Hello,

We clear suspect objects from trains, airports and event halls, and we build most of our field equipment in our own workshop. We now need a small radio-controlled tracked robot with a manipulator arm and cameras, so that our people can inspect a bag or parcel and carry it off without walking up to it. We plan on 40 a year, for our own crews and two partner firms.

It has to pass a 600 mm gap in a train, and two people lift it out of the van, so 35 kg is the limit, ready to drive. On hard floors we want at least 5 km/h. It must also get up 150 mm kerbs and 20-degree ramps with its load, and work for two hours on a charge.

The arm should lift 5 kg close in and 2 kg at full stretch, where the hand must get at least 1 m ahead of the machine. It should grip things up to 120 mm wide. The operator needs a view from 650 mm or more above the floor, one of the hand, and one in each driving direction. If the radio link drops, or somebody presses a stop button on the robot, it must stop and hold what it carries. After a lost link we still want pictures.

It works in rain and mud and is hosed down afterwards. Please keep to 24 V, like the rest of our kit. Our chargers have M12 plugs. Our control stations take data at 868 MHz and video at 2.4 GHz, and our aerials have SMA plugs. A crew must be able to swap a damaged section of the arm on site without tools; our workshop does all other repairs.

We can spend about €30,000 to build each robot, with all one-off costs shared over a year's batch.

Regards,
Head of field equipment

---

**Wheels outside, tracks within**

At the limits the robot weighs 35 kg and carries 5, so I size its drives for 40 kg. The 20° ramp then asks 40 × 9.81 × sin 20° = 134 N.

Wheels alone are quick and quiet, but a 190 mm wheel won't climb a 150 mm kerb unaided. Tracks alone climb, but they scrub on the hard floors where crews drive most. I fit both. Four 190 mm wheels sit outside two track belts, whose cleats hang about 23 mm above the floor until the ground rises to meet them. Four M5 screws release each wheel.

One 200 W gearmotor a side turns the rear axle with its wheel and pulley. It needs 134 / 2 × 0.095 = 6.4 Nm and is rated at 7.5, which leaves 1.1 for rolling and belt losses. At 195 rpm the wheels give 7.0 km/h. The track belt passes the drive to the front pulley, and a flipper belt takes it round the tip wheel to the front wheel. Separate front motors would want the room where the flipper shaft crosses the nose.

The flippers are 187 mm between axes. With the centre of gravity as far forward as the front axle, lifting the nose puts 392 N × 360 / 547 = 258 N on their tips, or 48 Nm. The drive gives 50 Nm through a chain of 11:15 teeth, so its gearhead sees 37 Nm of its 45. A friction limiter slips at 66 Nm, so a fall loads the gearhead with about 48, of the 60 that it bears for seconds.

**Where the batteries go**

The hull is 224 mm wide and only 67 mm high inside, and the shoulder motor, flipper motor and boards fill it. Packs in there would lengthen the hull. I put one pack of 151 Wh in each track loop instead, low down, in a strutted case. The price is that changing a pack means taking off a rear wheel and four screws, so the packs are charged in place through the M12 socket.

The hull is a tub, a nose and a tail, milled from 6061 plate. A casting would need patterns and would still be machined for its bearing seats, threads and gasket faces. At 40 a year I expect that to cost more. Milling asks for round pocket corners and faces that a cutter can reach. Lids, track frames and gripper bars are cut by laser, so they stay flat. Battery cases and small carriers are sintered from nylon powder, with no mould to pay for. Only the tyre, at 160 a year, gets one.

**An arm with its motors in its tubes**

The straight arm puts a load 1.38 m from the shoulder. I estimate 1.8, 1.7 and 1.6 kg for lower link, forearm and hand, which makes (1.8 × 0.2 + 1.7 × 0.65 + 1.6 × 1.13) × 9.81 = 32 Nm. With 27 Nm for the 2 kg, the shoulder needs about 59 Nm. At the elbow the same load asks 37 Nm. At the wrist, 5 kg asks 28.

A motor lying across elbow or wrist would stick out by its own 110 mm. I lay it inside the 30 mm tube and turn the joint by a worm: 6 Nm × 28 × 0.36 = 60 Nm at the elbow, and 47 at the wrist with 22 teeth. At the elbow's 75 Nm peak the worm's thrust is 75 / 0.028 = 2.7 kN. It falls on the worm's own angular contact bearings, because a slot and pin pass only torque from the gearhead. Their static rating and the bronze wheel's teeth must be checked against it before release. A 6° lead doesn't lock safely in grease, so each of these motors has a brake.

That worm drive would leave the shoulder no reserve. There I put a 60 Nm gearmotor under the deck and go up through three hardened spur gears: 60 × 22/12 × 0.95 = 104 Nm. The block on the deck then stands only 40 mm high. At the 110 Nm peak the teeth press with 7.1 kN, of which the ball bearing pair takes 3.2 (4.9 static rating) and the needle bearing 3.9 (18).

The tubes are drawn 6061, 30 by 27 mm. Carbon tube would save weight, but it costs more and takes keys and cross screws badly. The wires leave the lower tube on its most stressed side, where 2 kg at full stretch gives 46 Nm / 912 mm³ = 50 MPa. A round hole would at least triple that. A slim oval along the tube, 5 mm wide, about doubles it, to 100 MPa; 6061-T6 yields at about 240. Lifting 5 kg can stress it more, so its fatigue has to be worked out.

The gripper's two fingers stay parallel on four-bar linkages and open to 140 mm. A screw pushes its nut with 600 N, which gives about 100 N a finger on a 60 mm object. Holding 5 kg then needs a friction of 49 / 200 = 0.25, which rubber pads give. The roll drive's 3.4 Nm covers 5 kg hanging 69 mm off axis.

**Cameras, cables and stopping**

A mast carries the zoom camera, with its tilt axis 733 mm up. Smaller cameras sit in nose, tail and hand. A motor to lean the mast would cost another geared, braked drive, so the crew leans it by hand on a friction hinge. Two disc springs press with 2.6 kN on two linings: 2 × 2.6 × 0.35 × 14.4 = 26 Nm, against some 11 Nm of weight. Pan and tilt have 1.2 Nm each from self-locking worm gearmotors; 1 kg lying 50 mm off axis would ask 0.5. The nose camera weighs 35 g and has 0.6 Nm.

Separate leads to every arm motor would make a thick bundle. One 4.8 mm cable carries supply, CAN bus and video, and small boards in the tubes drive the motors. Slip rings in the hollow elbow and wrist shafts keep that cable from twisting.

The stop button feeds the hull's brakes and the main relay's coil directly, so pressing it needs no software. A lost link disables the bridges and closes the brakes, but radios and cameras have their own switch and stay on.

**Putting it together**

Nose and tail are built on the bench and bolted to the tub. The flipper and shoulder drives and the boards follow from above, then track frames and rear axles, the harness, decks and shoulder block. Arm and mast go on next. Each track slides on round both its pulleys while the rear axle stands forward, and the axle is then drawn back to tighten it. Flippers, batteries and wheels follow, and antennas and outside cables come last. The rear deck lifts off for fuses and boards with arm and mast in place.

**What holds, and what I still have to try**

- Width: met, 543 mm over the outer wheel screws.
- Mass: met on estimate only. My pieces add up to about 31 kg, which is over the 27.5 kg that I budgeted; to be weighed.
- Speed: to be tested. The wheels give 7.0 km/h on 24 V and about 6.3 at the packs' nominal 21.6, but nearly empty packs leave only about 5.2 before load. If load takes that below 5, the gearmotors need a ratio below 33:1.
- Ramp: met for torque; grip and balance to be tested. Kerb: to be tested. Raised by 45°, the flippers hold their tip axles 95 + 187 × sin 45° = 227 mm up.
- Two hours: to be tested. 302 Wh allows 151 W on average.
- Reach: met, 1.14 m ahead of the lowered flippers.
- Load: met for torque, 2 kg at full stretch and 5 kg close in. By my estimate the robot tips on its wheels at full stretch, so the flippers must be down. The controller enforces this by their angle sensor and the arm's encoders. On wheels alone it keeps the jaws between the axles, where on level ground a load only presses the wheels down, and it doesn't raise the flippers while the jaws are farther out. Behind the rear axle, where flippers don't help, it never lets the jaws go. Balance is to be tested, on the ramp too. With 5 kg on a level forearm and hand, the elbow needs 67 Nm, above its rating of 60. So 5 kg must be lifted with the hand hanging down, which asks 39.
- Grip: met, 140 mm. Nearly shut, the force falls to about 60 N a finger, so thin heavy things need dry pads. For the wet the operator can choose a hard grip, in which the screw pushes with its drive's 900 N peak and then locks. That gives 90 N a finger and asks a friction of 49 / 180 = 0.27, to be tested.
- Views: met, from 733 mm with the mast upright. The cameras stay on after a lost link.
- Stop and hold: missed on the roll axis, and at the shoulder until its gears' life is worked out; else to be tested, as the drive board has yet to run all four hull motors. Drives, flippers, shoulder, elbow and wrist have brakes, and the jaws' screw locks itself. The roll axis has no brake, so an off-centre load may swing. Its motor must get one, for which room in the hand has to be found.
- Rain, mud and hosing: to be tested. Arm and shoulder have openings for a leak test.
- M12, SMA and both radio bands: met. 24 V: met for the drives, but the packs are full at 25.2 V. A 24 V lead-battery charger reaches about 29 V, which would be a fire risk straight on the packs. A regulator under the drive board therefore draws at most 2.5 A, below the socket's 3 A fuse, and ends the charge at 25.2 V. From 24 V that takes about six hours. The crews' chargers are to be tested with it.
- Arm swap: met for the three tube sections. Cam levers release each tube, and its lead unplugs by hand at the socket. The arm's foot is screwed to the shoulder shaft and needs tools. I still have to ask the buyer whether it counts as a section; if so, it needs a fastening worked by hand.
- Cost: not costed. Milled, laser-cut and sintered pieces, a single moulded part and the hand-set mast serve it, but parts, labour and a fortieth of the one-off costs have yet to be priced against the €30,000.

Two more weak spots stay open. The small shoulder pinion has a limited life, not yet worked out, and the shoulder gears' play of about 0.4° moves the hand by 10 mm. If crews can't grip finely enough with that, the gears must mesh closer. A broken tooth on any of the three gears would drop the arm past its brake, so all their roots must be worked out to outlast the robot. That may ask a torque limit below 110 Nm, as motor and chain leave little room for wider gears.

**The robot can still tip, and its arm swing or fall**

The model below has no roll brake yet, and no shoulder gears worked out to last. Both hold up its release, and so do the strength checks of the worm drives and the lower tube, and the tests of balance, charging and wet grip.

design.py (build123d, millimetres) builds the pieces and their assembly, and ends with product, the parts list, where each made piece names the folder of its shop programs. Its other words: bodies: what moves as one, the first standing still; joins: how the copies of a body hold; joints: a tree, each at 0 in the pose drawn; loops: pins that close a linkage; couples: gears, screws, belts and cables; rolls: how it runs on the floor; order: each copy with the way it comes from, and how far; show: about six seconds of the product at work; along: threaded on before the wire is fixed; bends: pressed aside as the other moves; yearly: how many are made in a year; spec: the ratings, loads, sizes and flows of such a product; drives: what moves each axis; tools: tool points with their payload; harnesses: wires and cables with their ends, holds and runs, cut to length. Part 1 of 5:

FILE: design.py
"""Wheel-and-track reconnaissance and EOD robot with flippers, tubular arm and camera mast.

x points to the robot's right, y forward, z up; the origin lies on the floor midway between the axles.
"""
from contextlib import contextmanager
from functools import cache
from math import acos, atan, atan2, cos, degrees, dist, pi, radians, sin, sqrt, tan

from build123d import *


FLIPPER_UP, SHOULDER_BACK, ELBOW_BEND, WRIST_BEND, JAW_SPREAD = 5, 34, 101, 55, 28
MAST_BACK, CAMERA_DOWN = 30, 10

# Hull
WHEELBASE, AXLE_Z = 360, 95
AXLE_Y = WHEELBASE / 2
HULL_X, HULL_Y, BELLY_Z, DECK_Z = 112, 150, 64, 138
WALL, FLOOR, DECK_T = 8, 4, 3
GASKET_T, GASKET_GAP = 1, 0.8
TUB_Y, TUB_Z, FLOOR_Z, INNER_X = HULL_Y - GASKET_GAP, DECK_Z - DECK_T - GASKET_GAP, BELLY_Z + FLOOR, HULL_X - WALL
END_R, END_Y, ARCH_X = DECK_Z - AXLE_Z, 185, (40, 100)
ROOF_Z, SLOT_X, CHEEK_X, WINDOW_X = 122, 38, (46, 96), (46, 100)
BRIDGE_Y, BRIDGE_Z = 163, 124
END_SCREWS = [(s * x, z) for s in (1, -1) for x, z in ((14, 129), (86, 129), (42, 74))]
TAIL_RIB = 34
TAIL_BOLTS = [(x, z) for x, z in END_SCREWS if z > ROOF_Z] + [(s * TAIL_RIB, 74) for s in (1, -1)]
END_DOWELS = [(108, 100), (-108, 100)]
DECK_SCREWS = [(s * 107.5, 54 * k - 135) for s in (1, -1) for k in range(6)] + [(x, -145) for x in (-54, 0, 54)]
SEAM_Y, BEAM = 60, (216, 16, 8)
BEAM_SCREWS = [(x, SEAM_Y + v) for x in (-54, 0, 54) for v in (-4.5, 4.5)]
HATCH_Z, HATCH_Y, HATCH, HATCH_WINDOW = 133, -180, (204, 42), (176, 20)
HATCH_SCREWS = [(46 * k, HATCH_Y - 16) for k in range(-2, 3)] + [(x, HATCH_Y + 16) for x in (-60, 0, 60)]
PANEL_Y, SWITCH_AT, CHARGE_AT = -223, (60, 100), (88, 98)
LAMP_AT, LAMP_Y, LAMP_PITCH = [(80, AXLE_Z), (-80, AXLE_Z)], 224, 26
ANTENNAS, DECK_SOCKETS = [(95, -95), (-95, -95)], [(48, 40), (8, 40)]
RADIO, RADIO_SCREWS = ((-33, 7), (-30, 30)), [(-24, 22), (-24, -22)]
NOSE_GROMMET, NOSE_MOTOR_SCREWS = (-10, 115), [(3, 12.5), (3, -12.5)]
NOSE_CABLE_D, GEAR_SEAL = 2.5, (26, 4.5)
NOSE_TOP_SCREWS = [(x, 160) for x in (-97, -35, 35, 97)]
BOARD_Z, DRIVE_BOARD, DRIVE_BOARD_Y, CONTROL_BOARD, CONTROL_BOARD_Y = 74, (108, 86), -39, (108, 52), -110

# Tracks: T10 teeth to ISO 17396
BELT_PITCH, BELT_BACK, BELT_TOOTH, PITCH_LINE = 10, 2, 2.5, 0.93
MAIN_TEETH, TIP_TEETH = 38, 18  # even, so that a half pulley's grooves stay in line when it is turned over
MAIN_BELT_TEETH, FLIPPER_BELT_TEETH = 110, 66
FLIPPER_RUN = BELT_PITCH * (FLIPPER_BELT_TEETH - (MAIN_TEETH + TIP_TEETH) / 2) / 2
FLIPPER_L = round((FLIPPER_RUN + sqrt(FLIPPER_RUN ** 2 - (BELT_PITCH * (MAIN_TEETH - TIP_TEETH) / pi) ** 2 / 2)) / 2, 1)
MAIN_BELT_W, FLIPPER_BELT_W, MAIN_CLEATS, FLIPPER_CLEATS = 32, 25, (30, 10), (33, 2)  # cleats: count and height
FRAME_T, PULLEY_X, PULLEY_W, PULLEY_BORE, HALF_W, FLANGE_D, FLANGE_T = 5, 127, 33, 92, 10, 124, 2
FRAME_X, OUTER_X = HULL_X + FRAME_T, PULLEY_X + PULLEY_W
PLATE_X = OUTER_X + FLANGE_T + HALF_W + 1
FRONT_HUB_X = PLATE_X + FRAME_T + 1 + HALF_W
HUB_L, HUB_SEAT, HUB_PILOT = 23, 15, 38
RAIL, RAIL_Z, RAIL_PITCH, TOP_RAIL_Y, TRUSS_END = (42, 220, 8), 53, 45, -18, 92
RAIL_GUIDE = (10.3, 4.5)  # width and height of the shoulder
RAIL_LIFT, FLIPPER_TAKE_UP, SHIM_T = 12, 2, 0.5  # settings of the belts' tension and the flipper shaft's end play
AXLE_TRAVEL, HOLDER_D, HOLDER_GROOVE = (-0.5, 2.5), 70, (61, 66.4, 1.55)  # the rear axle slides forward to slacken the track
AXLE_STOP, SLEEVE_GROOVE = (HOLDER_D / 2 + 4 - AXLE_Y, AXLE_Z), (22.3, 11, 13)
BATTERY_L, BATTERY_H, BATTERY_X, BATTERY_RIDGE = 202, 57, (HULL_X + 0.3, 133), (26, 2.8)
BULGE_D, BULGE_AT = 20, (138, 86)
POD_WALL, POD_PLAY = 1.8, 0.2
POD_STRUTS, POD_STRUT_PITCH, POD_STRUT_W, POD_STRUT_X, POD_EAR, POD_EAR_W, POD_EAR_T = 5, 49, 5, 144, 36, 10, 8
POD_PLUG_D, POD_PLUG_NOSE, POD_PLUG_SCREWS = 18, (8, 16, 11), [(-19, 0), (19, 0)]
POD_RECESS = 109.5
FRAME_SCREWS = [(y, z) for y in (-124, 124) for z in (74, 122)]
HOLDER_SCREWS = [(u, v) for u in (-15, 15) for v in (-20, 20)]
SKID_AT, SKID_PITCH, TIP_FLANGE_D = 110, 22, 60
TIP_FACE = FRAME_T / 2 + 0.5 + HALF_W
TIP_SPOKES, TIP_SPOKE_W, TIP_NAVE_D, TIP_RIM_BORE, TIP_FLANGE_BORE = 6, 4, 20, 47, 51
TIP_HUB_D, TIP_HUB_L, TIP_EYE_D, TIP_NECK_W = 27, 17, 34, 20

# Wheels
TYRE_R, TYRE_W, KNOB_H, KNOB_ROWS, DISH_D, BEAD_D, RING_D, RING_T = AXLE_Z, 77, 5, 24, 116, 127, 134, 2.5
TYRE_WALL, RIM_WEB, CLAMP_RING_T = 2, 7, 2

# Flipper and shoulder drives
CHAIN_PITCH, CHAIN_X, SPROCKET_TEETH, LIMITER_TEETH, FLIPPER_MOTOR_Y, FLIPPER_MOTOR_X = 9.525, 78, 11, 15, 32.5, 56
BRACKET_T, BRACKET_TOP, SPROCKET_END, CHAIN_SHIM_T, LIMITER_PIN = 15, 22, 24.8, 1, 12.5
BRACKET_FEET = [(FLIPPER_MOTOR_X + BRACKET_T / 2, FLIPPER_MOTOR_Y + v) for v in (-23, 23)]
STRUT_W, STRUT_H, STRUT_SHIM_X, ABUTMENT_L = 14, 20, (90, 95), 14
MODULE, OUTPUT_TEETH, IDLER_TEETH, PINION_TEETH, PINION_WAY = 1.5, 22, 25, 12, 231
PINION_SHIFT, PINION_CENTRES, SHOULDER_BACKLASH = 0.3, 28.18, 0.03  # backlash of each gear
PINION_JOURNAL, PINION_HEX, PINION_SHANK = 15, 13, 34
PINION_CUP_D, PINION_CUP_W, PINION_CUP_GAP = 22, 12, 0.5  # needle bearing HMK 1512
IDLER_JOURNAL, IDLER_SEAT = 11.98, 14
IDLER_RACE, IDLER_CUP_D, IDLER_CUP_W = (15, 12), 21, 16  # needle bearing HK 1516 on an inner ring
GEAR_X, GEAR_W, CASE_X, CASE_Y = 21, 32, (6, 66), (70, 135)
GEAR_ROOM_X, GEAR_ROOM_Y = (GEAR_X - 0.2, GEAR_X + GEAR_W + 0.2), (85, 160)
FAR_SEAT, NEAR_SEAT, SPACER_TUBE = (2, 16), (54, 66.5), (32, 29)
CASE_FEET = [(x, y) for x in (24, 54) for y in (78, 128)]
TENON_X, TENON_Y, TENON_H = (30, 50), (77, 85), 2.5

# Shoulder block
SHOULDER_Y, SHOULDER_Z, BLOCK_X, BLOCK_R, BLOCK_FOOT = 120, 158, 70, 20, 4
BLOCK_SIDE, BLOCK_RIB, BLOCK_BOSS_D, BLOCK_TOE, BLOCK_BROW = 66, 6, 39.6, 157, (141, 166.5)
BLOCK_FRONT = [(x, 145.5) for x in (-55, -25, 25, 55)]
BLOCK_REAR = [(x, 78) for x in (-55, -25, 25, 55)]
STUB_D, STUB_L, CAP_PINS = 32.5, 24, [(6.5, 0), (-6.5, 0)]
WEB_Z, WEB_PLATE, WEB_RECESS = 155, (108, 21, 2), (38, 15)
WEB_SCREWS = [(x, WEB_Z + v) for x in (-26, 26) for v in (-6.5, 6.5)]

# Arm
ARM_X, LANE, LOWER_L, FORE_L, HAND_L = 91, 38, 362, 520, 324
TUBE_D, TUBE_BORE, SOCKET_D, SOCKET_DEPTH, HUB_W, HUB_R = 30, 27, 34, 65, 35, 19
FOOT_L, KNUCKLE_L, KNUCKLE_TAIL, KNUCKLE_SET, TAIL_WAY, INLET_Z = 155, 127, 45, 6, 8, 62
COLLAR_W, COLLAR_BOLT, SLIT, SLIT_L, TEST_PORT_Z = 12, 24, 3.2, 55, 40
SOCKET_BORE, TUBE_KEY_L, FOAM_T, FOAM_GAP = 25, 20, 2, 1.4
MOUTH_D, MOUTH_L = 28.2, 2  # lead-in of 17 degrees for an O-ring, ISO 3601-2
SLEEVE_L, SLEEVE_PORT, SLEEVE_FACE, LOWER_PORT, FORE_PORT, HAND_PORT = 52, 22, 19.5, 194, 352, 156
OVAL_PORT_W, OVAL_PORT_R, OVAL_PORT_TIP = 5, 23, 1.5  # width, and radii of its sides and ends
WORM_MODULE, WORM_D, WORM_L, WORM_NECK, WORM_BORE, ELBOW_TEETH, WRIST_TEETH, WHEEL_W, WHEEL_BACKLASH = 2, 19, 30, 13.4, 24, 28, 22, 14, 0.25
WHEEL_HEX, JOINT_RING_D, JOINT_RING_L, JOINT_RING_NECK = 19, 12.5, 20, (7, 5)
HOUSING_W, HOUSING_L, COVER_T, WORM_SEAT, TUBE_END, MOUNT_L = 30, 37, 4, 23, 39, 12
WORM_PIN, WORM_SLOT, WORM_SOCKET_D = 4.5, (4.5, 3.2), 8.2  # drive pin beyond the tube's end, its slot, and the bore round the motor's shaft
PLUG_LOCK = [(0, HOUSING_L - 3.5)]
JOINT_BOARD, CARRIER_D, ARM_MOTOR_L, HAND_MOTOR_L, ROLL_Z = (24, 70), 26.6, 110, 58, 226
STEM_Z, STEM_L, STEM_PIN, STEM_WAY, STEM_COLLAR, FORK_PIN = 11, 26, 22, 7.3, (15, 16.5), 13
ROLL_MOUNT_L, ROLL_SCREW_Z, ROLL_BORE, ROLL_RIB, BUSH_SEAT, BUSH_FLANGE = 10, 6.5, 25, 2, (27.4, 12), 2
ROLL_SEAL_D, ROLL_SEAL_L = 26.6, 1.2  # recess for an O-ring 25 x 1
HAND_TUBE_END = HAND_L - BUSH_FLANGE - 0.2
CABLE_D, PORT_BUSH, PORT_THREAD, PORT_STUB, PORT_NOSE = 4.8, (13, 3.6), 10, 4, 8  # M8 connectors to IEC 61076-2-104
POWER_THREAD, POWER_PLUG_L, POWER_ELBOW, INLET_FACE = 12, 44, (32, 21), 14.8  # M12 hybrid connectors to IEC 61076-2-113
GLAND_ELBOW = (20, 11)  # where the cable leaves an angled gland: along the tube, and above the sleeve
LOWER_TIE, FORE_TIE = (284, 125), (442, 20)  # place along the tube, and the cable's side
GRIP_CAMERA_Z, GRIP_CAMERA_Y, CLIP_T, CLIP_GAP = 272, 50, 6, 9

# Gripper: x across the jaws, z along them from the end of the hand tube
INNER_PIVOT, OUTER_PIVOT, BAR_L, BAR_W, BAR_T, PAD_W = (19, 30), (37, 18), 120, 12, 3, 20
CRANK, LINK_L, NUT_PIN = 26, 48, 8.5
PALM_T, FINGER_T, PALM_SCREWS, POST_Z, JAW_SHUT, JAW_WIDE = 18, 11.4, [(16, 12), (-16, 12)], 94, 5, 42
BAR_GRIP, PLATE_GRIP = FINGER_T + 0.2 + 2 * BAR_T, PALM_T + 2 * BAR_T
FINGER_FACE = round(2 - INNER_PIVOT[0] - BAR_L * sin(radians(JAW_SHUT)), 1)

# Mast and head: heights from the head's pivot
MAST_L, MAST_D, MAST_BORE, MAST_START, MAST_END = 330, 28, 24, 48, 34
MAST_TOP_D, MAST_BOSS_Z, MAST_BOSS_W, MAST_BOSS_END, MAST_BOLT, MAST_SLIT = 35, (-72, -44), 20, 32, (-24, -53), (5.2, 35)
LEVER_L, LEVER_WAY = 40, 195
LUG_Z, BASE_Z, BASE_W, BASE_PORT = 19, (23, 70), 50, 45
LINING_T = 1
MAST_CAP_FLOOR, DISC_SPRING, DISC_SPRING_H, SPRING_PLATE_T = 5, (28, 10.2, 1.5), 1.7, 3.6  # each spring is 2.2 high when free
YOKE_Z, SHELF_Z, TILT_Z, YOKE_W, YOKE_WALL, POST_X, DRUM_X = 75, (91, 120), 245, 70, 5.5, (28, 63), -30
YOKE_ARCH, LUG_T, BLADE_FOOT = 42, 14, 17
TAB_WASHER_T, PIVOT_NUT_X = 2, 11
DRUM_D, DRUM_BORE, DRUM_ENDS, DRUM_FLAT, LAMP_R, LAMP_SPREAD = 86, 76, (-59, 55), 41, 62, 38
HEAD_TEETH, HEAD_PINION_TEETH, PAN_WAY, TILT_WAY = 36, 18, 214, 304
HEAD_GEAR_Z, HEAD_GEAR_L = 21, 9.5
HEAD_CENTRES = (HEAD_TEETH + HEAD_PINION_TEETH) / 2
SERVO_SCREWS = [(HEAD_CENTRES + u, -16) for u in (-7, 7)]
SHELF_SCREWS, YOKE_WAY = [(y, z) for y in (-21, 21) for z in (97, 113)], (8, 106)

# Standard parts
PITCH = {2: 0.4, 2.5: 0.45, 3: 0.5, 4: 0.7, 5: 0.8, 6: 1, 8: 1.25}
BEARINGS = {"6002": (15, 32, 9), "6802": (15, 24, 5), "6804": (20, 32, 7),
            "6903": (17, 30, 7), "6904": (20, 37, 9), "7901": (12, 24, 6)}
HEX_PLAY = 0.12  # across a driving hexagon's flats, filled by retaining compound
PIN_GRIP = 0.02  # a pin's hole is reamed this much under size
P7, N7, K5 = 0.02, 0.015, 0.01  # ISO 286: interference of a pressed outer ring in aluminium, of a small one, and of a pressed inner ring
R6, N6 = 0.04, 0.02  # ISO 286: interference of a needle bearing's drawn cup in aluminium, and in steel
HEADS = {"Cap": {2: (3.8, 2, 1.5), 2.5: (4.5, 2.5, 2), 3: (5.5, 3, 2.5), 4: (7, 4, 3), 5: (8.5, 5, 4)},
         "Button": {2.5: (4.7, 1.4, 1.5), 3: (5.7, 1.65, 2), 4: (7.6, 2.2, 2.5), 5: (9.5, 2.75, 3)},
         "Flat": {3: (6.72, 0, 2), 4: (8.96, 0, 2.5), 6: (13.44, 0, 4)}}  # head's diameter, height, key
KEY_DEPTHS = {3: (1.8, 1.4), 4: (2.5, 1.8), 5: (3, 2.3), 6: (3.5, 2.8)}  # DIN 6885: in the shaft, in the hub

# Pins of the sockets, from pin 1 on
BUS, PANEL = ["+24V", "GND", "CANH", "CANL", "VIDEO", "SCREEN"], ["CHARGE", "GND", "STOP_IN", "STOP_OUT"]
DATA_RADIO, VIDEO_RADIO = ["+5V", "GND", "RADIO_TX", "RADIO_RX"], ["+5V", "GND", "VIDEO"]
NOSE = ["LAMP_24V", "LAMPS", "+3V3", "GND", "FLIPPER_ANGLE", "NOSE_M1", "NOSE_M2", "+3V3", "GND", "NOSE_ANGLE"]
HULL_MOTORS = ("RIGHT", "LEFT", "SHOULDER", "FLIPPER")

CUT, COMMON = Mode.SUBTRACT, Mode.INTERSECT
HANG = (Align.CENTER, Align.CENTER, Align.MAX)
CENTRE = [(0, 0)]


# ---------------------------------------------------------------- patterns and features

def polar(r, angle, about=(0, 0)):
    return about[0] + r * cos(radians(angle)), about[1] + r * sin(radians(angle))


def ring_of(count, r, start=0, about=(0, 0)):
    return [polar(r, start + 360 * k / count, about) for k in range(count)]


def board_holes(size, y=0):
    return [(u * (size[0] / 2 - 4), y + v * (size[1] / 2 - 4)) for u in (1, -1) for v in (1, -1)]


def motor_nets(name):
    return [f"{name}_M1", f"{name}_M2"]


def signal_nets(name):
    return ["+5V", "GND", f"{name}_A", f"{name}_B", "STOP_OUT", f"{name}_BRAKE"]


def servo_nets(name, braked=False):
    return [*motor_nets(name), "+3V3", "GND", "CLOCK", f"{name}_DATA"] + braked * ["BRAKE_24V", "BRAKE"]


def camera_nets(name):
    return [f"{name}_24V", "GND", f"{name}_VIDEO"]


def branch_nets(name):
    return [f"{name}_24V", *BUS[1:4], f"{name}_VIDEO", f"{name}_SCREEN"]


def worm_sizes(teeth):
    """Centre distance, bore round the wheel, and the drum's radius."""
    room = WORM_MODULE * (teeth + 3) + 1
    return (WORM_MODULE * teeth + WORM_D) / 2, room, room / 2 + 5


def cover_screws(teeth, about=(0, 0)):
    """At the rim, clear of the wheel's bore"""
    return ring_of(8, worm_sizes(teeth)[2] - 2.75, 22.5, about)


IDLER_AT = (SHOULDER_Y, SHOULDER_Z - MODULE * (OUTPUT_TEETH + IDLER_TEETH) / 2)
PINION_AT = polar(PINION_CENTRES, PINION_WAY, IDLER_AT)
SHOULDER_MOTOR_SCREWS = [polar(26, PINION_WAY + a) for a in (60, 120, 240, 300)]
FLIPPER_MOTOR_SCREWS, ARM_MOTOR_SCREWS, HAND_MOTOR_SCREWS = ring_of(4, 20, 45), ring_of(3, 9.5, 90), ring_of(2, 8.5)
TUBE_SCREWS, ROLL_SCREWS, BEZEL_SCREWS = (30, 150, 270), (90, 270), (75, 180, 285)
PULLEY_SCREWS, WHEEL_SCREWS, RING_SCREWS = ring_of(6, 51.5), ring_of(4, 24, 45), ring_of(6, 60.8, 30)
FLIPPER_SCREWS, TIP_SCREWS, SPINDLE_SCREWS = ring_of(6, 23.5, 30), ring_of(3, 4.6), ring_of(4, 12.8, 45)
NOSE_SCREWS, SENSOR_SCREWS = ring_of(4, 30, 45, (AXLE_Y, AXLE_Z)), ring_of(2, 23.5)
BASE_SCREWS, PORT_SCREWS = ring_of(4, 28, 45), ring_of(4, 15.5, 45)
YOKE_RIM = (YOKE_W - YOKE_WALL) / 2
POST_SCREWS = [(s * YOKE_RIM, z) for s in (1, -1) for z in (90, 172, 254)]
PAN_SCREWS = [(x, s * YOKE_RIM) for s in (1, -1) for x in (18, DRUM_X)] + [(DRUM_X - YOKE_RIM, 0)]
SADDLE_SCREWS, BRIDGE_SCREWS, LAMP_WIRE_Z = [(0, -15), (0, 25)], [(-8, 41), (8, 41)], 41
LEAD_ANGLE, HOB_R = degrees(atan(WORM_MODULE / WORM_D)), WORM_D / 2 + 1.25 * WORM_MODULE


def level(z):
    return Plane.XY.offset(z)


def flank(x):
    return Plane.YZ.offset(x)


def front(y):
    """Sketch plane with x across and z up; it extrudes rearward."""
    return Plane.XZ.offset(-y)


def mouths(start, end, at=CENTRE, axis="z"):
    """Places at `start` that look away from `end`. axis: x, y, z, or an angle for a radial line (at: across, z)."""
    if isinstance(axis, str):
        way, u, v = {"x": ((1, 0, 0), (0, 1, 0), (0, 0, 1)), "y": ((0, 1, 0), (1, 0, 0), (0, 0, 1)), "z": ((0, 0, 1), (1, 0, 0), (0, 1, 0))}[axis]
    else:
        way, u, v = polar(1, axis), polar(1, axis + 90), (0, 0, 1)
    way, u, v = Vector(way), Vector(u), Vector(v)
    return [Plane(way * start + u * a + v * b, u, way if start > end else -way).location for a, b in at]


def rod(d, start, end, at=CENTRE, axis="z", mode=Mode.ADD):
    with Locations(*mouths(start, end, at, axis)):
        Cylinder(d / 2, abs(end - start), align=HANG, mode=mode)


def hole(d, start, end, at=CENTRE, axis="z"):
    rod(d, start, end, at, axis, CUT)


def stepped_hole(half_section, start, end, at, axis):
    """Cuts holes of this outline: (radius, depth) from the mouth inward."""
    points = [(0, 0, 0), *[(r, 0, -depth) for r, depth in half_section], (0, 0, -half_section[-1][1])]
    with Locations(*mouths(start, end, at, axis)):
        add(Solid.revolve(Face(Wire.make_polygon(points)), 360, Axis.Z), mode=CUT)


def countersink(d, wide, start, end, at=CENTRE, axis="z"):
    stepped_hole([(wide / 2, 0), (d / 2, (wide - d) / 2), (d / 2, abs(end - start))], start, end, at, axis)


def seat(d, start, end, at=CENTRE, axis="z"):
    """A fitting bore with its lead-in."""
    countersink(d, d + 0.8, start, end, at, axis)


def sunk(m, start, end, at=CENTRE, axis="z"):
    """Clearance hole for an ISO 10642 screw."""
    countersink({3: 3.4, 4: 4.5, 6: 6.6}[m], HEADS["Flat"][m][0], start, end, at, axis)


def tapped(m, start, end, at=CENTRE, axis="z"):
    """Blind thread, with the tap drill three pitches deeper."""
    depth, core = abs(end - start), (m - PITCH[m]) / 2
    stepped_hole([(m / 2, 0), (m / 2, depth), (core, depth), (core, depth + 3 * PITCH[m])], start, end, at, axis)


def sealed_foot(start, at, axis="z"):
    """Blind M4 for a belly screw, with the recess that squeezes its O-ring by a fifth."""
    tapped(4, start, start + 9.5, at, axis)
    hole(10, start, start + GASKET_GAP, at, axis)


def block(xs, ys, zs, mode=Mode.ADD):
    with Locations([tuple(sum(span) / 2 for span in (xs, ys, zs))]):
        Box(*(abs(b - a) for a, b in (xs, ys, zs)), mode=mode)


def panel(us, vs, r=0, mode=Mode.ADD):
    """A rectangle in the sketch, between two pairs of coordinates."""
    w, h = abs(us[1] - us[0]), abs(vs[1] - vs[0])
    with Locations((sum(us) / 2, sum(vs) / 2)):
        RectangleRounded(w, h, r, mode=mode) if r else Rectangle(w, h, mode=mode)


def pad(plane, depth, us, vs, r=0, mode=Mode.ADD):
    with BuildSketch(plane) as shape:
        panel(us, vs, r)
    extrude(shape.sketch, depth, mode=mode)


def pocket(plane, depth, us, vs, r=0):
    pad(plane, depth, us, vs, r, CUT)


def discs(d, at=CENTRE, mode=Mode.ADD):
    with Locations(*at):
        Circle(d / 2, mode=mode)


def outline(*points, mode=Mode.ADD):
    turn = sum(a[0] * b[1] - a[1] * b[0] for a, b in zip(points, points[1:] + points[:1]))
    Polygon(*(points if turn > 0 else points[::-1]), align=None, mode=mode)


def mirrored(*points):
    """A half outline and its image across the second axis."""
    return [*points, *[(-u, v) for u, v in points[::-1] if u]]


def both(v):
    return -v, v


def wider(span, by):
    return span[0] - by, span[1] + by


def blend(sketch, r, *near):
    """Rounds the sketch's corners nearest to these points."""
    fillet([sketch.vertices().sort_by_distance((*p, 0))[0] for p in near], r)


def tangent(point, centre, r, side):
    """Where a line from the point touches the circle."""
    toward = degrees(atan2(point[1] - centre[1], point[0] - centre[0]))
    return polar(r, toward + side * degrees(acos(r / dist(point, centre))), centre)


def turned(*steps, inside=(), start=0, edge=0.4):
    """Revolves about z. A step is (diameter, up to z), or ((from, to diameter), z) for a cone. Square edges get a lead-in."""
    def side(rows):
        points, z0 = [], start
        for d, z1 in rows:
            d0, d1 = d if isinstance(d, tuple) else (d, d)
            points += [(d0 / 2, z0), (d1 / 2, z1)]
            z0 = z1
        return list(dict.fromkeys(points))
    corners, profile = side(steps) + side(inside or [(0, steps[-1][1])])[::-1], []
    for k, here in enumerate(corners):
        a, b = Vector(corners[k - 1]) - Vector(here), Vector(corners[(k + 1) % len(corners)]) - Vector(here)
        square = here[0] > 0 and abs(a.dot(b)) < 1e-6 and a.cross(b).Z < 0 and min(a.length, b.length) > 2.2 * edge > 0
        profile += [tuple(Vector(here) + v.normalized() * edge)[:2] for v in (a, b)] if square else [here]
    with BuildSketch(Plane.XZ) as section:
        outline(*profile)
    revolve(section.sketch, Axis.Z)


def keyseat(d, w, length, middle):
    """DIN 6885 seat on the +x side of a shaft along z."""
    with BuildSketch(flank(d / 2 - KEY_DEPTHS[w][0])) as slot:
        with Locations((0, middle)):
            SlotOverall(length, w, rotation=90)
    extrude(slot.sketch, w, mode=CUT)


def keyway_top(d, w):
    return d / 2 + KEY_DEPTHS[w][1]


def keyway(d, w, zs):
    block((0, keyway_top(d, w)), both(w / 2), zs, CUT)


def gear_face(module, teeth, backlash, shift):
    """Involute teeth of 20 degrees, one of them on +x."""
    pitch_r = module * teeth / 2
    base_r, root_r, tip_r = pitch_r * cos(radians(20)), pitch_r + (shift - 1.25) * module, pitch_r + (shift + 1) * module
    foot_r, step = max(base_r, root_r), 360 / teeth

    def half(r):
        roll = [tan(a) - a for a in (radians(20), acos(min(1, base_r / r)))]
        return degrees(((pi / 2 + 2 * shift * tan(radians(20))) * module - backlash) / (2 * pitch_r) + roll[0] - roll[1])
    with BuildLine() as tooth:
        for s in (-1, 1):
            ThreePointArc(*[polar(r, s * half(r)) for r in (foot_r, (foot_r + tip_r) / 2, tip_r)])
            Line(polar(root_r, s * half(foot_r)), polar(foot_r, s * half(foot_r)))
        Line(polar(tip_r, -half(tip_r)), polar(tip_r, half(tip_r)))
        Line(polar(root_r, half(foot_r)), polar(root_r, step - half(foot_r)))
    return Face(Wire([edge.rotate(Axis.Z, k * step) for k in range(teeth) for edge in tooth.edges()]))


def spur_teeth(module, teeth, z0, z1, backlash=0.1, shift=0.0):
    extrude(Pos(0, 0, z0) * gear_face(module, teeth, backlash, shift), z1 - z0, dir=(0, 0, 1))


def axle_slots(d, at, mode=Mode.ADD):
    """Slots along the first axis, as long as the rear axle's travel."""
    with Locations(*[(u + sum(AXLE_TRAVEL) / 2, v) for u, v in at]):
        SlotCenterToCenter(AXLE_TRAVEL[1] - AXLE_TRAVEL[0], d, mode=mode)


def pulley_r(teeth):
    return round(teeth * BELT_PITCH / (2 * pi) - PITCH_LINE, 2)


def belt_grooves(teeth, z0, z1):
    with BuildSketch() as groove:
        outline((-2.6, -2.1), (1, -3.7), (1, 3.7), (-2.6, 2.1))
        blend(groove, 1.6, (-2.6, -2.1), (-2.6, 2.1))  # root radius of the cutter
    with BuildSketch(level(z0)) as grooves:
        with PolarLocations(pulley_r(teeth), teeth):
            add(groove.sketch)
    extrude(grooves.sketch, z1 - z0, mode=CUT)


def wrap(r0, r1, length, mode=Mode.ADD):
    """The outline round two circles, at 0 and at `length` along x."""
    a = degrees(acos((r0 - r1) / length))
    with BuildSketch() as shape:
        with BuildLine():
            ThreePointArc(polar(r0, a), (-r0, 0), polar(r0, -a))
            ThreePointArc(polar(r1, -a, (length, 0)), (length + r1, 0), polar(r1, a, (length, 0)))
            for s in (1, -1):
                Line(polar(r0, s * a), polar(r1, s * a, (length, 0)))
        make_face()
    add(shape.sketch, mode=mode)


def round_loop(r0, r1, length, count, turn=0):
    """Evenly spaced places on that outline, each with x pointing outward. The first lies `turn` degrees past its -x end."""
    a = acos((r0 - r1) / length)
    arc, run = r0 * (pi - a), length * sin(a)
    half, places = arc + run + r1 * a, []
    for k in range(count):
        s = (2 * half * k / count - r0 * radians(turn)) % (2 * half)
        side, s = (1, s) if s <= half else (-1, 2 * half - s)
        if s <= arc + run:
            angle, along = degrees(max(pi - s / r0, a)), max(s - arc, 0)
            x, y = polar(along, angle - 90, polar(r0, angle))
        else:
            angle = degrees((half - s) / r1)
            x, y = polar(r1, angle, (length, 0))
        places.append(Location((x, side * y, 0), side * angle))
    return places


FLIPPER_TAPER = 90 - degrees(acos((pulley_r(MAIN_TEETH) - pulley_r(TIP_TEETH)) / FLIPPER_L))
SKID = Rot(0, 0, FLIPPER_TAPER) * Pos(SKID_AT, 9 - pulley_r(MAIN_TEETH))
SKID_HOLES = [((k - 1.5) * SKID_PITCH, 0) for k in range(4)]
SKID_SCREWS = [tuple((SKID * Pos(u, 0)).position)[:2] for u, _ in SKID_HOLES]
RAILS = [(TOP_RAIL_Y, AXLE_Z + RAIL_Z), (0, AXLE_Z - RAIL_Z)]
RAIL_SCREWS = [[(y + k * RAIL_PITCH, z) for k in range(-2, 3, step)] for (y, z), step in zip(RAILS, (2, 1))]
POD_SCREWS = [(y, AXLE_Z + z) for y in both(POD_STRUT_PITCH * (POD_STRUTS - 1) / 2) for z in both(POD_EAR)]
TAIL_SCREWS = [(v - AXLE_Y, AXLE_Z + u) for u, v in HOLDER_SCREWS]
BOARD_SCREWS = board_holes(DRIVE_BOARD, DRIVE_BOARD_Y) + board_holes(CONTROL_BOARD, CONTROL_BOARD_Y)


# ---------------------------------------------------------------- hull

def make_tub():
    with BuildPart() as tub:
        block(both(HULL_X), both(TUB_Y), (BELLY_Z, TUB_Z))
        pocket(level(FLOOR_Z), DECK_Z, both(INNER_X), both(TUB_Y - WALL), 12)
        with BuildSketch(level(FLOOR_Z)) as posts:  # under the boards
            wall, (x, first) = WALL - TUB_Y, BOARD_SCREWS[0]
            panel(both(70), (wall - 2, wall))
            for u in both(x):
                discs(8, [(u, first)])
                panel((u - 4, u + 4), (BOARD_SCREWS[1][1] + 4, BOARD_SCREWS[4][1] - 4), 3.5)
                panel((u - 4, u + 4), (wall - 4, BOARD_SCREWS[5][1] + 4), 3.5)
                blend(posts, 7.2, (u - 4, wall + 0.1), (u + 4, wall + 0.1))
        extrude(amount=BOARD_Z - FLOOR_Z)
        with BuildSketch(level(FLOOR_Z)) as abutment:  # for the strut of the flipper motor's bracket
            ends = (CASE_Y[0], CASE_Y[0] + ABUTMENT_L)
            panel((INNER_X, INNER_X + 2), wider(ends, 12))
            panel((STRUT_SHIM_X[0] - 2, INNER_X + 1), ends)
            blend(abutment, 7.2, *[(INNER_X, y) for y in ends])
        extrude(amount=AXLE_Z + STRUT_H / 2 + 1 - FLOOR_Z)
        for xs, ys in [(xs, (-134, 2)) for xs in (both(42), (58, 98), (-98, -58))] + [((-98, 0), (10, 134))]:
            pocket(level(FLOOR_Z), -1.5, xs, ys, 10)
        pocket(level(TUB_Z), -BEAM[2], both(BEAM[0] / 2), [SEAM_Y + v for v in both(BEAM[1] / 2)], 3.5)
        tapped(3, BOARD_Z, BOARD_Z - 5.5, BOARD_SCREWS)
        tapped(3, TUB_Z, TUB_Z - 7.5, DECK_SCREWS)
        tapped(4, TUB_Z, TUB_Z - 7.5, BLOCK_FRONT)
        sunk(4, BELLY_Z, FLOOR_Z, CASE_FEET)
        hole(5.5, BELLY_Z, FLOOR_Z, BRACKET_FEET)  # the motor bracket slides 1.5 to set the chain
        hole(9.5, BELLY_Z, BELLY_Z + HEADS["Button"][4][1], BRACKET_FEET)
        for s in (1, -1):
            for side in (1, -1):
                pocket(front(s * TUB_Y), s * 14, [side * x for x in WINDOW_X], (FLOOR_Z, ROOF_Z), 6)
                pocket(flank(s * HULL_X), -s * 5, (side * 12, side * POD_RECESS), (FLOOR_Z + 2, ROOF_Z), 6)
            hole(4.5, s * TUB_Y, s * (TUB_Y - WALL), END_SCREWS if s > 0 else TAIL_BOLTS, "y")
            seat(4 - PIN_GRIP, s * TUB_Y, s * (TUB_Y - 7), END_DOWELS, "y")
            pocket(flank(s * HULL_X), -s * 3, both(POD_RECESS), (AXLE_Z - 15, AXLE_Z + 15), 6)
            hole(POD_PLUG_D + 0.2, s * HULL_X, s * INNER_X, [(0, AXLE_Z)], "x")
            sunk(3, s * HULL_X, s * INNER_X, [(v, AXLE_Z + u) for u, v in POD_PLUG_SCREWS], "x")
            hole(4, s * HULL_X, s * INNER_X, FRAME_SCREWS, "x")
        pocket(front(-TUB_Y), -WALL, both(30), (80, ROOF_Z), 6)
        hole(4.5, TUB_Y, TUB_Y - WALL, [NOSE_GROMMET], "y")
    return tub.part


def hull_end(s):
    """The rounded end with its arched belly: s = 1 the nose, -1 the tail."""
    centre, heel = (s * END_Y, AXLE_Z), (s * HULL_Y, BELLY_Z)
    with BuildSketch(flank(-HULL_X)) as side:
        with BuildLine():
            touch = tangent(heel, centre, END_R, s)
            Polyline(touch, heel, (s * HULL_Y, DECK_Z), (s * END_Y, DECK_Z))
            ThreePointArc((s * END_Y, DECK_Z), (s * (END_Y + END_R), AXLE_Z), touch)
        make_face()
    extrude(side.sketch, 2 * HULL_X, dir=(1, 0, 0))
    with BuildSketch(front(0)) as arch:
        outline(*mirrored((ARCH_X[0], BELLY_Z + 0.5), (ARCH_X[1], AXLE_Z - END_R - 1)))
    extrude(arch.sketch, -s * 2 * END_Y, mode=CUT)
    tapped(4, s * HULL_Y, s * (HULL_Y + 8.5), END_SCREWS if s > 0 else TAIL_BOLTS, "y")
    seat(4, s * HULL_Y, s * (HULL_Y + 7), END_DOWELS, "y")


def make_nose():
    axle = [(AXLE_Y, AXLE_Z)]
    with BuildPart() as nose:
        hull_end(1)
        block(both(SLOT_X), (HULL_Y, 2 * END_Y), (0, BRIDGE_Z), CUT)
        block(both(SLOT_X), (BRIDGE_Y, 2 * END_Y), (0, DECK_Z), CUT)
        for s in (1, -1):
            cheek = [s * x for x in CHEEK_X]
            pocket(front(HULL_Y), -58, cheek, wider((FLOOR_Z, ROOF_Z), 1 if s > 0 else 0), 7.5)  # the chain runs in the right one
            pocket(front(HULL_Y), -44, (cheek[0], s * 78), (AXLE_Z, DECK_Z - 5), 7.5)
            pocket(front(HULL_Y), -67, cheek, (AXLE_Z - 14, AXLE_Z + 14), 7.5)
            seat(37 - P7, s * HULL_X, s * (HULL_X - 13), axle, "x")
            hole(33, s * HULL_X, s * CHEEK_X[1], axle, "x")
            hole(32, s * CHEEK_X[0], s * SLOT_X, axle, "x")
            tapped(4, s * HULL_X, s * (HULL_X - 9), NOSE_SCREWS, "x")
        sunk(3, -HULL_X, -CHEEK_X[1], [(AXLE_Y + u, AXLE_Z + v) for u, v in SENSOR_SCREWS], "x")
        sunk(3, -HULL_X, -CHEEK_X[1], [(AXLE_Y - HEAD_CENTRES + u, AXLE_Z + v) for u, v in NOSE_MOTOR_SCREWS], "x")
        with BuildSketch(front(LAMP_Y)):
            with Locations(*LAMP_AT):
                SlotOverall(37, 22)
        extrude(amount=-10, mode=CUT)
        hole(12, LAMP_Y, LAMP_Y - 8, LAMP_AT, "y")
        hole(2.5, LAMP_Y, LAMP_Y - 12, [p for at in LAMP_AT for p in ring_of(2, LAMP_PITCH / 2, 0, at)], "y")
        tapped(3, DECK_Z, DECK_Z - 5.5, NOSE_TOP_SCREWS)  # for accessories
    return nose.part


def tail_room(plane, depth):
    """Room for the traction motors, with two ribs for the lower bolts"""
    with BuildSketch(plane) as room:
        panel(both(INNER_X), (FLOOR_Z, ROOF_Z), 7.5)
        for x in both(TAIL_RIB):
            panel((x - 5, x + 5), (BELLY_Z, FLOOR_Z + 11), 2, CUT)
            blend(room.sketch_local, 7.5, (x - 5, FLOOR_Z), (x + 5, FLOOR_Z))
    extrude(room.sketch, depth, mode=CUT)


def make_tail():
    with BuildPart() as tail:
        hull_end(-1)
        tail_room(front(-HULL_Y), 58)
        pocket(front(-HULL_Y), 68, both(INNER_X), (AXLE_Z - 15, AXLE_Z + 17), 7.5)
        block(both(HULL_X), (HATCH_Y + HATCH[1] / 2 + 1, -2 * END_Y), (HATCH_Z, DECK_Z), CUT)
        pocket(level(HATCH_Z), -12, both(HATCH_WINDOW[0] / 2), [HATCH_Y + v for v in both(HATCH_WINDOW[1] / 2)], 6)
        tapped(3, HATCH_Z, HATCH_Z - 7, HATCH_SCREWS)
        hole(44, -2 * END_Y, -END_Y - 22, [(0, AXLE_Z)], "y")
        hole(22, -2 * END_Y, PANEL_Y, [SWITCH_AT, CHARGE_AT], "y")
        hole(12, PANEL_Y, PANEL_Y + 6, [SWITCH_AT, CHARGE_AT], "y")  # M12 x 1
        for s in (1, -1):
            with BuildSketch(flank(s * HULL_X)):
                axle_slots(38, [(-AXLE_Y, AXLE_Z)])
                axle_slots(4.5, TAIL_SCREWS)
            extrude(amount=-s * WALL, mode=CUT)
    return tail.part


def deck_screws(s):
    """Those ahead of the seam (s = 1), or behind it."""
    return [(x, y) for x, y in DECK_SCREWS + BEAM_SCREWS if s * (y - SEAM_Y) > 0]


def deck_plate(s):
    pad(level(0), DECK_T, both(HULL_X), (SEAM_Y + s * 0.2, s * (HULL_Y - 0.2)), 1.5)
    sunk(3, DECK_T, 0, deck_screws(s))


def make_deck():
    """The lid over boards, fuses and plugs; arm and mast stay on when it comes off."""
    with BuildPart() as deck:
        deck_plate(-1)
        sunk(3, DECK_T, 0, [(x + u * x / abs(x), y + v) for x, y in ANTENNAS for u, v in RADIO_SCREWS])
        hole(6.6, DECK_T, 0, ANTENNAS)
        hole(POWER_THREAD, DECK_T, 0, DECK_SOCKETS[:1])  # M12 x 1
        hole(PORT_THREAD, DECK_T, 0, DECK_SOCKETS[1:])  # M10 x 0.5
    return deck.part


def make_fore_deck():
    with BuildPart() as deck:
        deck_plate(1)
        pocket(level(0), DECK_T, (GEAR_X - 1, GEAR_X + GEAR_W + 1), (SHOULDER_Y - 19, SHOULDER_Y + 19), 1.5)
        pocket(level(0), DECK_T, wider(TENON_X, 0.5), wider(TENON_Y, 0.5), 3.5)
        hole(4.5, DECK_T, 0, BLOCK_FRONT + BLOCK_REAR[2:])
        hole(5.4, DECK_T, 0, BLOCK_REAR[:2])  # for self-clinching nuts M4
    return deck.part


def make_deck_beam():
    length, w, h = BEAM
    with BuildPart() as beam:
        pad(level(0), -h, both(length / 2 - 0.1), both(w / 2 - 0.1), 3.5)
        tapped(3, 0, -5, [(x, y - SEAM_Y) for x, y in BEAM_SCREWS])
        for s in (1, -1):
            for xs in ((5, 49), (59, 102)):
                pocket(level(-h), h - 2, [s * x for x in xs], both(w / 2 - 2), 5.5)
    return beam.part


def make_radio_gasket():
    with BuildPart() as gasket:
        pad(level(0), GASKET_T, *RADIO, 2)
        hole(6.6, GASKET_T, 0)
        hole(3.4, GASKET_T, 0, RADIO_SCREWS)
    return gasket.part


def make_hatch_gasket():
    with BuildPart() as gasket:
        hatch_plate(GASKET_T)
        pocket(level(0), GASKET_T, both(HATCH_WINDOW[0] / 2), both(HATCH_WINDOW[1] / 2), 6)
    return gasket.part


def make_deck_gasket():
    with BuildPart() as gasket:
        pad(level(0), GASKET_T, both(HULL_X), both(TUB_Y), 1.5)
        for s in (1, -1):
            pocket(level(0), GASKET_T, both(INNER_X), (SEAM_Y + s * BEAM[1] / 2, s * (TUB_Y - WALL)), 12)
        hole(3.4, GASKET_T, 0, DECK_SCREWS + BEAM_SCREWS)
        hole(4.2, GASKET_T, 0, BLOCK_FRONT)
    return gasket.part


def make_nose_gasket():
    with BuildPart() as gasket:
        with BuildSketch():
            panel(both(HULL_X), (BELLY_Z + 0.5, TUB_Z), 1.5)
            panel(both(SLOT_X), (0, BRIDGE_Z), 1.5, CUT)
            for s in (1, -1):
                panel([s * x for x in WINDOW_X], (FLOOR_Z, ROOF_Z), 6, CUT)
            discs(4.2, END_SCREWS + END_DOWELS, CUT)
        extrude(amount=GASKET_T)
    return gasket.part


def make_tail_gasket():
    with BuildPart() as gasket:
        pad(level(0), GASKET_T, both(HULL_X), (BELLY_Z + 0.5, TUB_Z), 1.5)
        tail_room(level(0), GASKET_T)
        hole(4.2, GASKET_T, 0, TAIL_BOLTS + END_DOWELS)
    return gasket.part


def hatch_plate(thickness):
    pad(level(0), thickness, both(HATCH[0] / 2), both(HATCH[1] / 2), 4)
    hole(3.4, thickness, 0, [(x, y - HATCH_Y) for x, y in HATCH_SCREWS])


def make_hatch():
    with BuildPart() as hatch:
        hatch_plate(2)
    return hatch.part


def make_camera_bezel():
    with BuildPart() as bezel:
        turned((43.85, 12), (48, 22), inside=[(30, 2), (40.1, 22)])
    return bezel.part


def make_camera_drum():
    """Carries the nose camera, which looks along x, and rides on the flipper shaft."""
    end = SLOT_X - 0.4
    with BuildPart() as drum:
        turned((58, end), start=-end, edge=1)
        with BuildSketch(level(-25)):
            panel((-30, 8), both(30))
            discs(26, mode=CUT)
        extrude(amount=50, mode=CUT)  # room for the camera's lead
        for z in (-29, 27.5):
            with BuildSketch(level(z)):
                discs(60)
                discs(55, mode=CUT)
            extrude(amount=1.5, mode=CUT)
        rod(46, 14, 40, axis="x")
        seat(40.3, 40, 20, axis="x")
        hole(34, 20, 13, axis="x")
        block((0, 19), (12, 18), (-14, 0), CUT)
        hole(20.5, end, -end)
        seat(25.2, -end, 10 - end)
        hole(4.6, 29, 23, [(0, 5 - end)], 180)  # for the threaded insert
        hole(3.3, 29, 10, [(0, 5 - end)], 180)
    return drum.part


def make_camera_gear():
    """The hull's seal runs on its neck; the seal in its hub closes the bore against the flipper shaft"""
    d, depth = GEAR_SEAL
    with BuildPart() as gear:
        turned((d + 5.5, 2), (25, 22.5), start=-depth, edge=0.3)
        spur_teeth(1, HEAD_TEETH, 0, 4)
        seat(20.1, 22.5, 0)
        seat(d, -depth, 0)
        hole(3.1, 12.5, 0, [(0, 17.5)], 180)  # takes the end of the drum's set screw
    return gear.part


def bare_board(size, d, holes):
    with BuildPart() as board:
        pad(level(0), 1.6, both(size[0] / 2), both(size[1] / 2))
        hole(d, 1.6, 0, holes)
    return board.part


def make_drive_board():
    return bare_board(DRIVE_BOARD, 3.2, board_holes(DRIVE_BOARD))


def make_control_board():
    return bare_board(CONTROL_BOARD, 3.2, board_holes(CONTROL_BOARD))


def make_joint_board():
    return bare_board(JOINT_BOARD, 1.7, [(u, v) for u in both(2.5) for v in both(JOINT_BOARD[1] / 2 - 3.3)])  # pegs of the Nano-Fit sockets

# ---------------------------------------------------------------- tracks, flippers and wheels

def make_track_frame():
    top, bottom, half = AXLE_Z + RAIL_Z + 4.5, AXLE_Z - RAIL_Z - 4.5, RAIL[1] / 2
    axles = [(y, AXLE_Z) for y in both(AXLE_Y)]
    with BuildPart() as frame:
        with BuildSketch():
            discs(104, axles)
            outline((-AXLE_Y, 60), (-half - 25, 60), (-half, bottom), (half, bottom), (half + 25, 60), (AXLE_Y, 60), (AXLE_Y, 134),
                    (TOP_RAIL_Y + half + 10, 134), (TOP_RAIL_Y + half, top), (TOP_RAIL_Y - half, top), (TOP_RAIL_Y - half - 10, 134), (-AXLE_Y, 134))
            for y, z in RAIL_SCREWS[0]:  # the top rail is raised in these slots to tension the track
                with Locations((y, z + RAIL_LIFT / 2)):
                    SlotCenterToCenter(RAIL_LIFT, 12, rotation=90)
                    SlotCenterToCenter(RAIL_LIFT, 4.5, rotation=90, mode=CUT)
            panel(both(BATTERY_L / 2 + 0.4), wider((AXLE_Z, AXLE_Z), BATTERY_H / 2 + 0.4), 1.2, CUT)  # locates the battery
            for k in (-1, 0, 1):
                panel((TOP_RAIL_Y + 55 * k - 22, TOP_RAIL_Y + 55 * k + 22), (129, 139), 4, CUT)
            discs(38.5, axles[1:], CUT)
            discs(16, ring_of(4, 36, 0, axles[1]), CUT)
            axle_slots(38.5, axles[:1], CUT)
            for (rear, z), (ahead, _) in (TAIL_SCREWS[:2], TAIL_SCREWS[2:]):
                panel(wider((rear + AXLE_TRAVEL[0], ahead + AXLE_TRAVEL[1]), 2.25), wider((z, z), 2.5), 2.4, CUT)
        extrude(amount=FRAME_T)
        with BuildSketch() as truss:
            for k in range(-3, 4):
                low, high = (4, 18) if k % 2 else (18, 4)
                corners = (29 * k - low, 47), (29 * k + low, 47), (29 * k + high, 61.5), (29 * k - high, 61.5)
                outline(*[(max(-TRUSS_END, min(y, TRUSS_END)), z) for y, z in corners])
            fillet(truss.vertices(), 2.5)
        extrude(amount=FRAME_T, mode=CUT)
        hole(4.5, FRAME_T, 0, FRAME_SCREWS + NOSE_SCREWS + RAIL_SCREWS[1])
        hole(4, FRAME_T, 0, POD_SCREWS + [AXLE_STOP])
    return frame.part


def make_track_rail():
    """The belt slides on its +y face. The shoulder guides the belt's edge, so that a skid turn doesn't throw the track."""
    w, length, t = RAIL
    with BuildPart() as rail:
        with BuildSketch():
            SlotOverall(length, t)
        extrude(amount=w)
        with BuildSketch() as shoulder:
            top = t / 2 + RAIL_GUIDE[1]
            panel(both(length / 2), (0, top))
            blend(shoulder, t / 2, *mirrored((length / 2, top)))
        extrude(amount=RAIL_GUIDE[0])
        for k in range(-2, 2):
            pocket(front(-t / 2), 2.5 - t, wider((k * RAIL_PITCH, (k + 1) * RAIL_PITCH), -5), (5, w - 3), 6)
        tapped(4, 0, 17, [(k * RAIL_PITCH, 0) for k in range(-2, 3)])
    return rail.part


def pack_section(back, more=0):
    """Three rows of cells lie flat against the hull, and a fourth in the bulge; `more` is added all round."""
    face, top, (x, z), r = BATTERY_X[1] + more, AXLE_Z + BATTERY_H / 2 + more, BULGE_AT, BULGE_D / 2 + more
    with BuildSketch() as section:
        panel((back, face), (2 * AXLE_Z - top, top))
        panel((face, x), (z - r, z + r))
        discs(2 * r, [BULGE_AT])
        blend(section, 4 + more, (face, top), (face, 2 * AXLE_Z - top))
    add(section.sketch)


def make_battery_case():
    """Lies deep in the track's loop. Its struts take knocks off the cells, and carry them to the track frame."""
    skin = POD_PLAY + POD_WALL
    half, rim = BATTERY_L / 2 + skin, BATTERY_H / 2 + skin
    with BuildPart() as case:
        with BuildSketch(flank(FRAME_X)):
            with Locations((0, AXLE_Z)):
                Rectangle(2 * half, 2 * rim)
        extrude(amount=POD_STRUT_X - FRAME_X)
        chamfer(case.edges().filter_by(Axis.Y).group_by(Axis.X)[-1], 4)
        with BuildSketch(flank(FRAME_X)):
            with Locations((0, AXLE_Z)), GridLocations(POD_STRUT_PITCH, 0, POD_STRUTS - 1, 1):
                Rectangle(POD_STRUT_PITCH - POD_STRUT_W, 2 * rim)
            for k in range(POD_STRUTS - 1):
                foot, head = [POD_STRUT_PITCH * (k + end - (POD_STRUTS - 1) / 2) for end in (0, 1)][::(-1) ** k]
                outline(*[(y + v, z) for y, z, side in ((foot, BULGE_AT[1], 1), (head, AXLE_Z + rim, -1)) for v in both(side * 3.5)], mode=CUT)
        extrude(amount=POD_STRUT_X - FRAME_X, mode=CUT)
        with BuildSketch(flank(FRAME_X)):
            with Locations((0, AXLE_Z)), GridLocations(POD_STRUT_PITCH * (POD_STRUTS - 1), 0, 2, 1):
                SlotCenterToCenter(2 * POD_EAR, POD_EAR_W, rotation=90)
        extrude(amount=POD_EAR_T)
        with BuildSketch(front(0)):
            pack_section(FRAME_X, skin)
        extrude(amount=half, both=True)
        with BuildSketch(front(0)):
            pack_section(FRAME_X, POD_PLAY)
        extrude(amount=half - POD_WALL, both=True, mode=CUT)
        hole(4.5, FRAME_X + POD_EAR_T, FRAME_X, POD_SCREWS, "x")
    return case.part


def make_axle_holder():
    """Slides with its gearmotor in the tail's slots; the O-ring in its flange goes round all of them"""
    inner, outer, depth = HOLDER_GROOVE
    with BuildPart() as holder:
        turned((37.9, 0), (HOLDER_D, 5), (40, 39), inside=[(32 - P7, 1), (28, 23), (32 - P7, 39)], start=-11)
        with BuildSketch():
            discs(outer)
            discs(inner, mode=CUT)
        extrude(amount=depth, mode=CUT)
        hole(4.5, 5, 0, HOLDER_SCREWS)
    return holder.part


def make_rear_axle():
    with BuildPart() as axle:
        turned((11.98, -55), (15, -52.1), (14.3, -51), (15 + K5, -11), (20, 0), (14.98, HUB_L - 0.5), start=-96)
        keyseat(12, 4, 32, -76)
        keyseat(15, 5, 18, 11.5)
        tapped(6, HUB_L - 0.5, HUB_L - 14)
    return axle.part


def make_main_pulley():
    d, land = 2 * pulley_r(MAIN_TEETH), 12
    with BuildPart() as pulley:
        turned((d, land), (d - 6, PULLEY_W - land), (d, PULLEY_W), inside=[(PULLEY_BORE, PULLEY_W)], edge=0)  # the middle groove sheds mud
        belt_grooves(MAIN_TEETH, 0, PULLEY_W)
        hole(4.5, PULLEY_W, 0, PULLEY_SCREWS)
    return pulley.part


def make_flipper_pulley():
    with BuildPart() as pulley:
        turned((2 * pulley_r(MAIN_TEETH), HALF_W), inside=[(PULLEY_BORE, HALF_W)], edge=0)
        belt_grooves(MAIN_TEETH, 0, HALF_W)
        hole(4, HALF_W, 0, PULLEY_SCREWS)
    return pulley.part


def make_pulley_flange():
    with BuildPart() as flange:
        turned((FLANGE_D, FLANGE_T), inside=[(PULLEY_BORE, FLANGE_T)], edge=0)
        hole(4.5, FLANGE_T, 0, PULLEY_SCREWS)
    return flange.part


def make_pulley_hub():
    with BuildPart() as hub:
        turned((40, -2), (PULLEY_BORE - 0.1, 0), (FLANGE_D, FLANGE_T), (PULLEY_BORE - 0.1, FLANGE_T + 1.5),
               inside=[(32 - P7, 7 - PULLEY_W), (29, -7), (32 - P7, FLANGE_T + 1.5)], start=-PULLEY_W)
        hole(4.5, FLANGE_T, 0, PULLEY_SCREWS)
    return hub.part


def wheel_hub(inside, screw_d):
    turned((PULLEY_BORE - 0.1, 0), (FLANGE_D, 3), (DISH_D - 4, 6), (58, HUB_SEAT), (HUB_PILOT - 0.1, HUB_L), inside=inside, start=-1.5)
    hole(screw_d, 6, 0, PULLEY_SCREWS)
    tapped(5, HUB_SEAT, HUB_SEAT - 10.5, WHEEL_SCREWS)
    hole(13, 6, -1.5, ring_of(12, 37.5))


def make_front_hub():
    with BuildPart() as hub:
        wheel_hub([(32 - P7, 7), (29, HUB_L - 7), (32 - P7, HUB_L)], 4.5)
    return hub.part


def make_rear_hub():
    with BuildPart() as hub:
        wheel_hub([(24, 0), (15, HUB_L)], 4)
        keyway(15, 5, (0, HUB_L))
        hole(5.5, HUB_SEAT, -1.5, ring_of(2, dist((0, 0), HOLDER_SCREWS[0]), 90))  # a key reaches the axle holder's screws through these
    return hub.part


def sleeve(d, bore, length, edge=0.3):
    with BuildPart() as ring:
        turned((d, length), inside=[(bore, length)], edge=edge)
    return ring.part


def make_long_spacer():
    return sleeve(25, 20.05, PULLEY_W - 14)


def make_seal_sleeve():
    """The hull's seal runs on it, and an O-ring closes its bore"""
    with BuildPart() as ring:
        add(make_long_spacer())
        hole(*SLEEVE_GROOVE)
    return ring.part


def make_short_spacer():
    return sleeve(25, 20.05, HUB_L - 14)


def make_end_washer():
    with BuildPart() as washer:
        turned((24, 5))
        sunk(6, 5, 0)
    return washer.part


def make_flipper_shaft():
    end = FRONT_HUB_X + HUB_L + SHIM_T
    with BuildPart() as shaft:
        rod(20, -end, end)  # drawn bar, h9
        for s in (1, -1):
            keyseat(20, 6, 22, s * (OUTER_X + FRONT_HUB_X) / 2)
            tapped(6, s * end, s * (end - 14))
        seat(6, 10, -10, [(0, CHAIN_X + LIMITER_PIN)], "x")
    return shaft.part


def make_flipper_hub():
    length, face = FRONT_HUB_X - OUTER_X, PLATE_X - OUTER_X
    with BuildPart() as hub:
        turned((25, 2), (30, face - 7), (56, face), (31.9, length - 2), (25, length), inside=[(20, length)])
        keyway(20, 6, (0, length))
        hole(4, face, face - 7, FLIPPER_SCREWS)
    return hub.part


def make_flipper_frame():
    """Its nose is cut back to a neck and an eye, so that mud falls through the tip wheel."""
    tip, shoulder = (FLIPPER_L, 0), FLIPPER_L - TIP_FLANGE_D / 2 + 4
    with BuildPart() as frame:
        with BuildSketch() as shape:
            wrap(pulley_r(MAIN_TEETH) - 3.5, pulley_r(TIP_TEETH) - 3.5, FLIPPER_L)
            panel((shoulder, 2 * FLIPPER_L), both(TIP_FLANGE_D), mode=CUT)
            panel((shoulder, FLIPPER_L), both(TIP_NECK_W / 2))
            discs(TIP_EYE_D, [tip])
            blend(shape, 5, *[(u, s * v) for s in (1, -1) for u, v in ((shoulder, TIP_FLANGE_D / 2), (shoulder, TIP_NECK_W / 2), (FLIPPER_L - 14, TIP_NECK_W / 2))])
            discs(44, [(96, 3)], CUT)
            discs(18, ring_of(6, 40, 30), CUT)
            for d, at in ((32.2, CENTRE), (4.5, FLIPPER_SCREWS)):  # the frame is drawn out on its hub to tension the belt
                with Locations(*at):
                    SlotCenterToCenter(FLIPPER_TAKE_UP, d, mode=CUT)
        extrude(amount=FRAME_T)
        with BuildSketch() as window:
            outline((125, -16), (152, -12), (152, 20), (125, 24))
            fillet(window.vertices(), 6)
        extrude(amount=FRAME_T, mode=CUT)
        seat(TIP_HUB_D, FRAME_T, 0, [tip])
        hole(4.5, FRAME_T, 0, SKID_SCREWS)
    return frame.part


def make_flipper_skid():
    with BuildPart() as skid:
        with BuildSketch():
            SlotOverall(92, 12)
        extrude(amount=6)
        hole(4.5, 6, 0, SKID_HOLES)
    return skid.part


def make_tip_hub():
    """Pressed into the flipper frame up to its collar; it holds a bearing under each half of the pulley"""
    end, (_, d, w) = TIP_HUB_L / 2, BEARINGS["6802"]
    with BuildPart() as hub:
        turned((TIP_HUB_D - 0.1, -FRAME_T / 2), (TIP_HUB_D + 0.05, FRAME_T / 2), (TIP_HUB_D + 2.5, end),
               inside=[(d - N7, w - end), (d - 2, end - w), (d - N7, end)], start=-end, edge=0.3)
    return hub.part


def spoke_windows(d, top):
    """Opens a tip wheel between its nave and a rim of this bore."""
    with BuildSketch() as windows:
        discs(d)
        discs(TIP_NAVE_D, mode=CUT)
        with PolarLocations(d / 2, TIP_SPOKES):
            Rectangle(d, TIP_SPOKE_W, mode=CUT)
        fillet(windows.vertices(), 2.6)
    extrude(windows.sketch, top, mode=CUT)
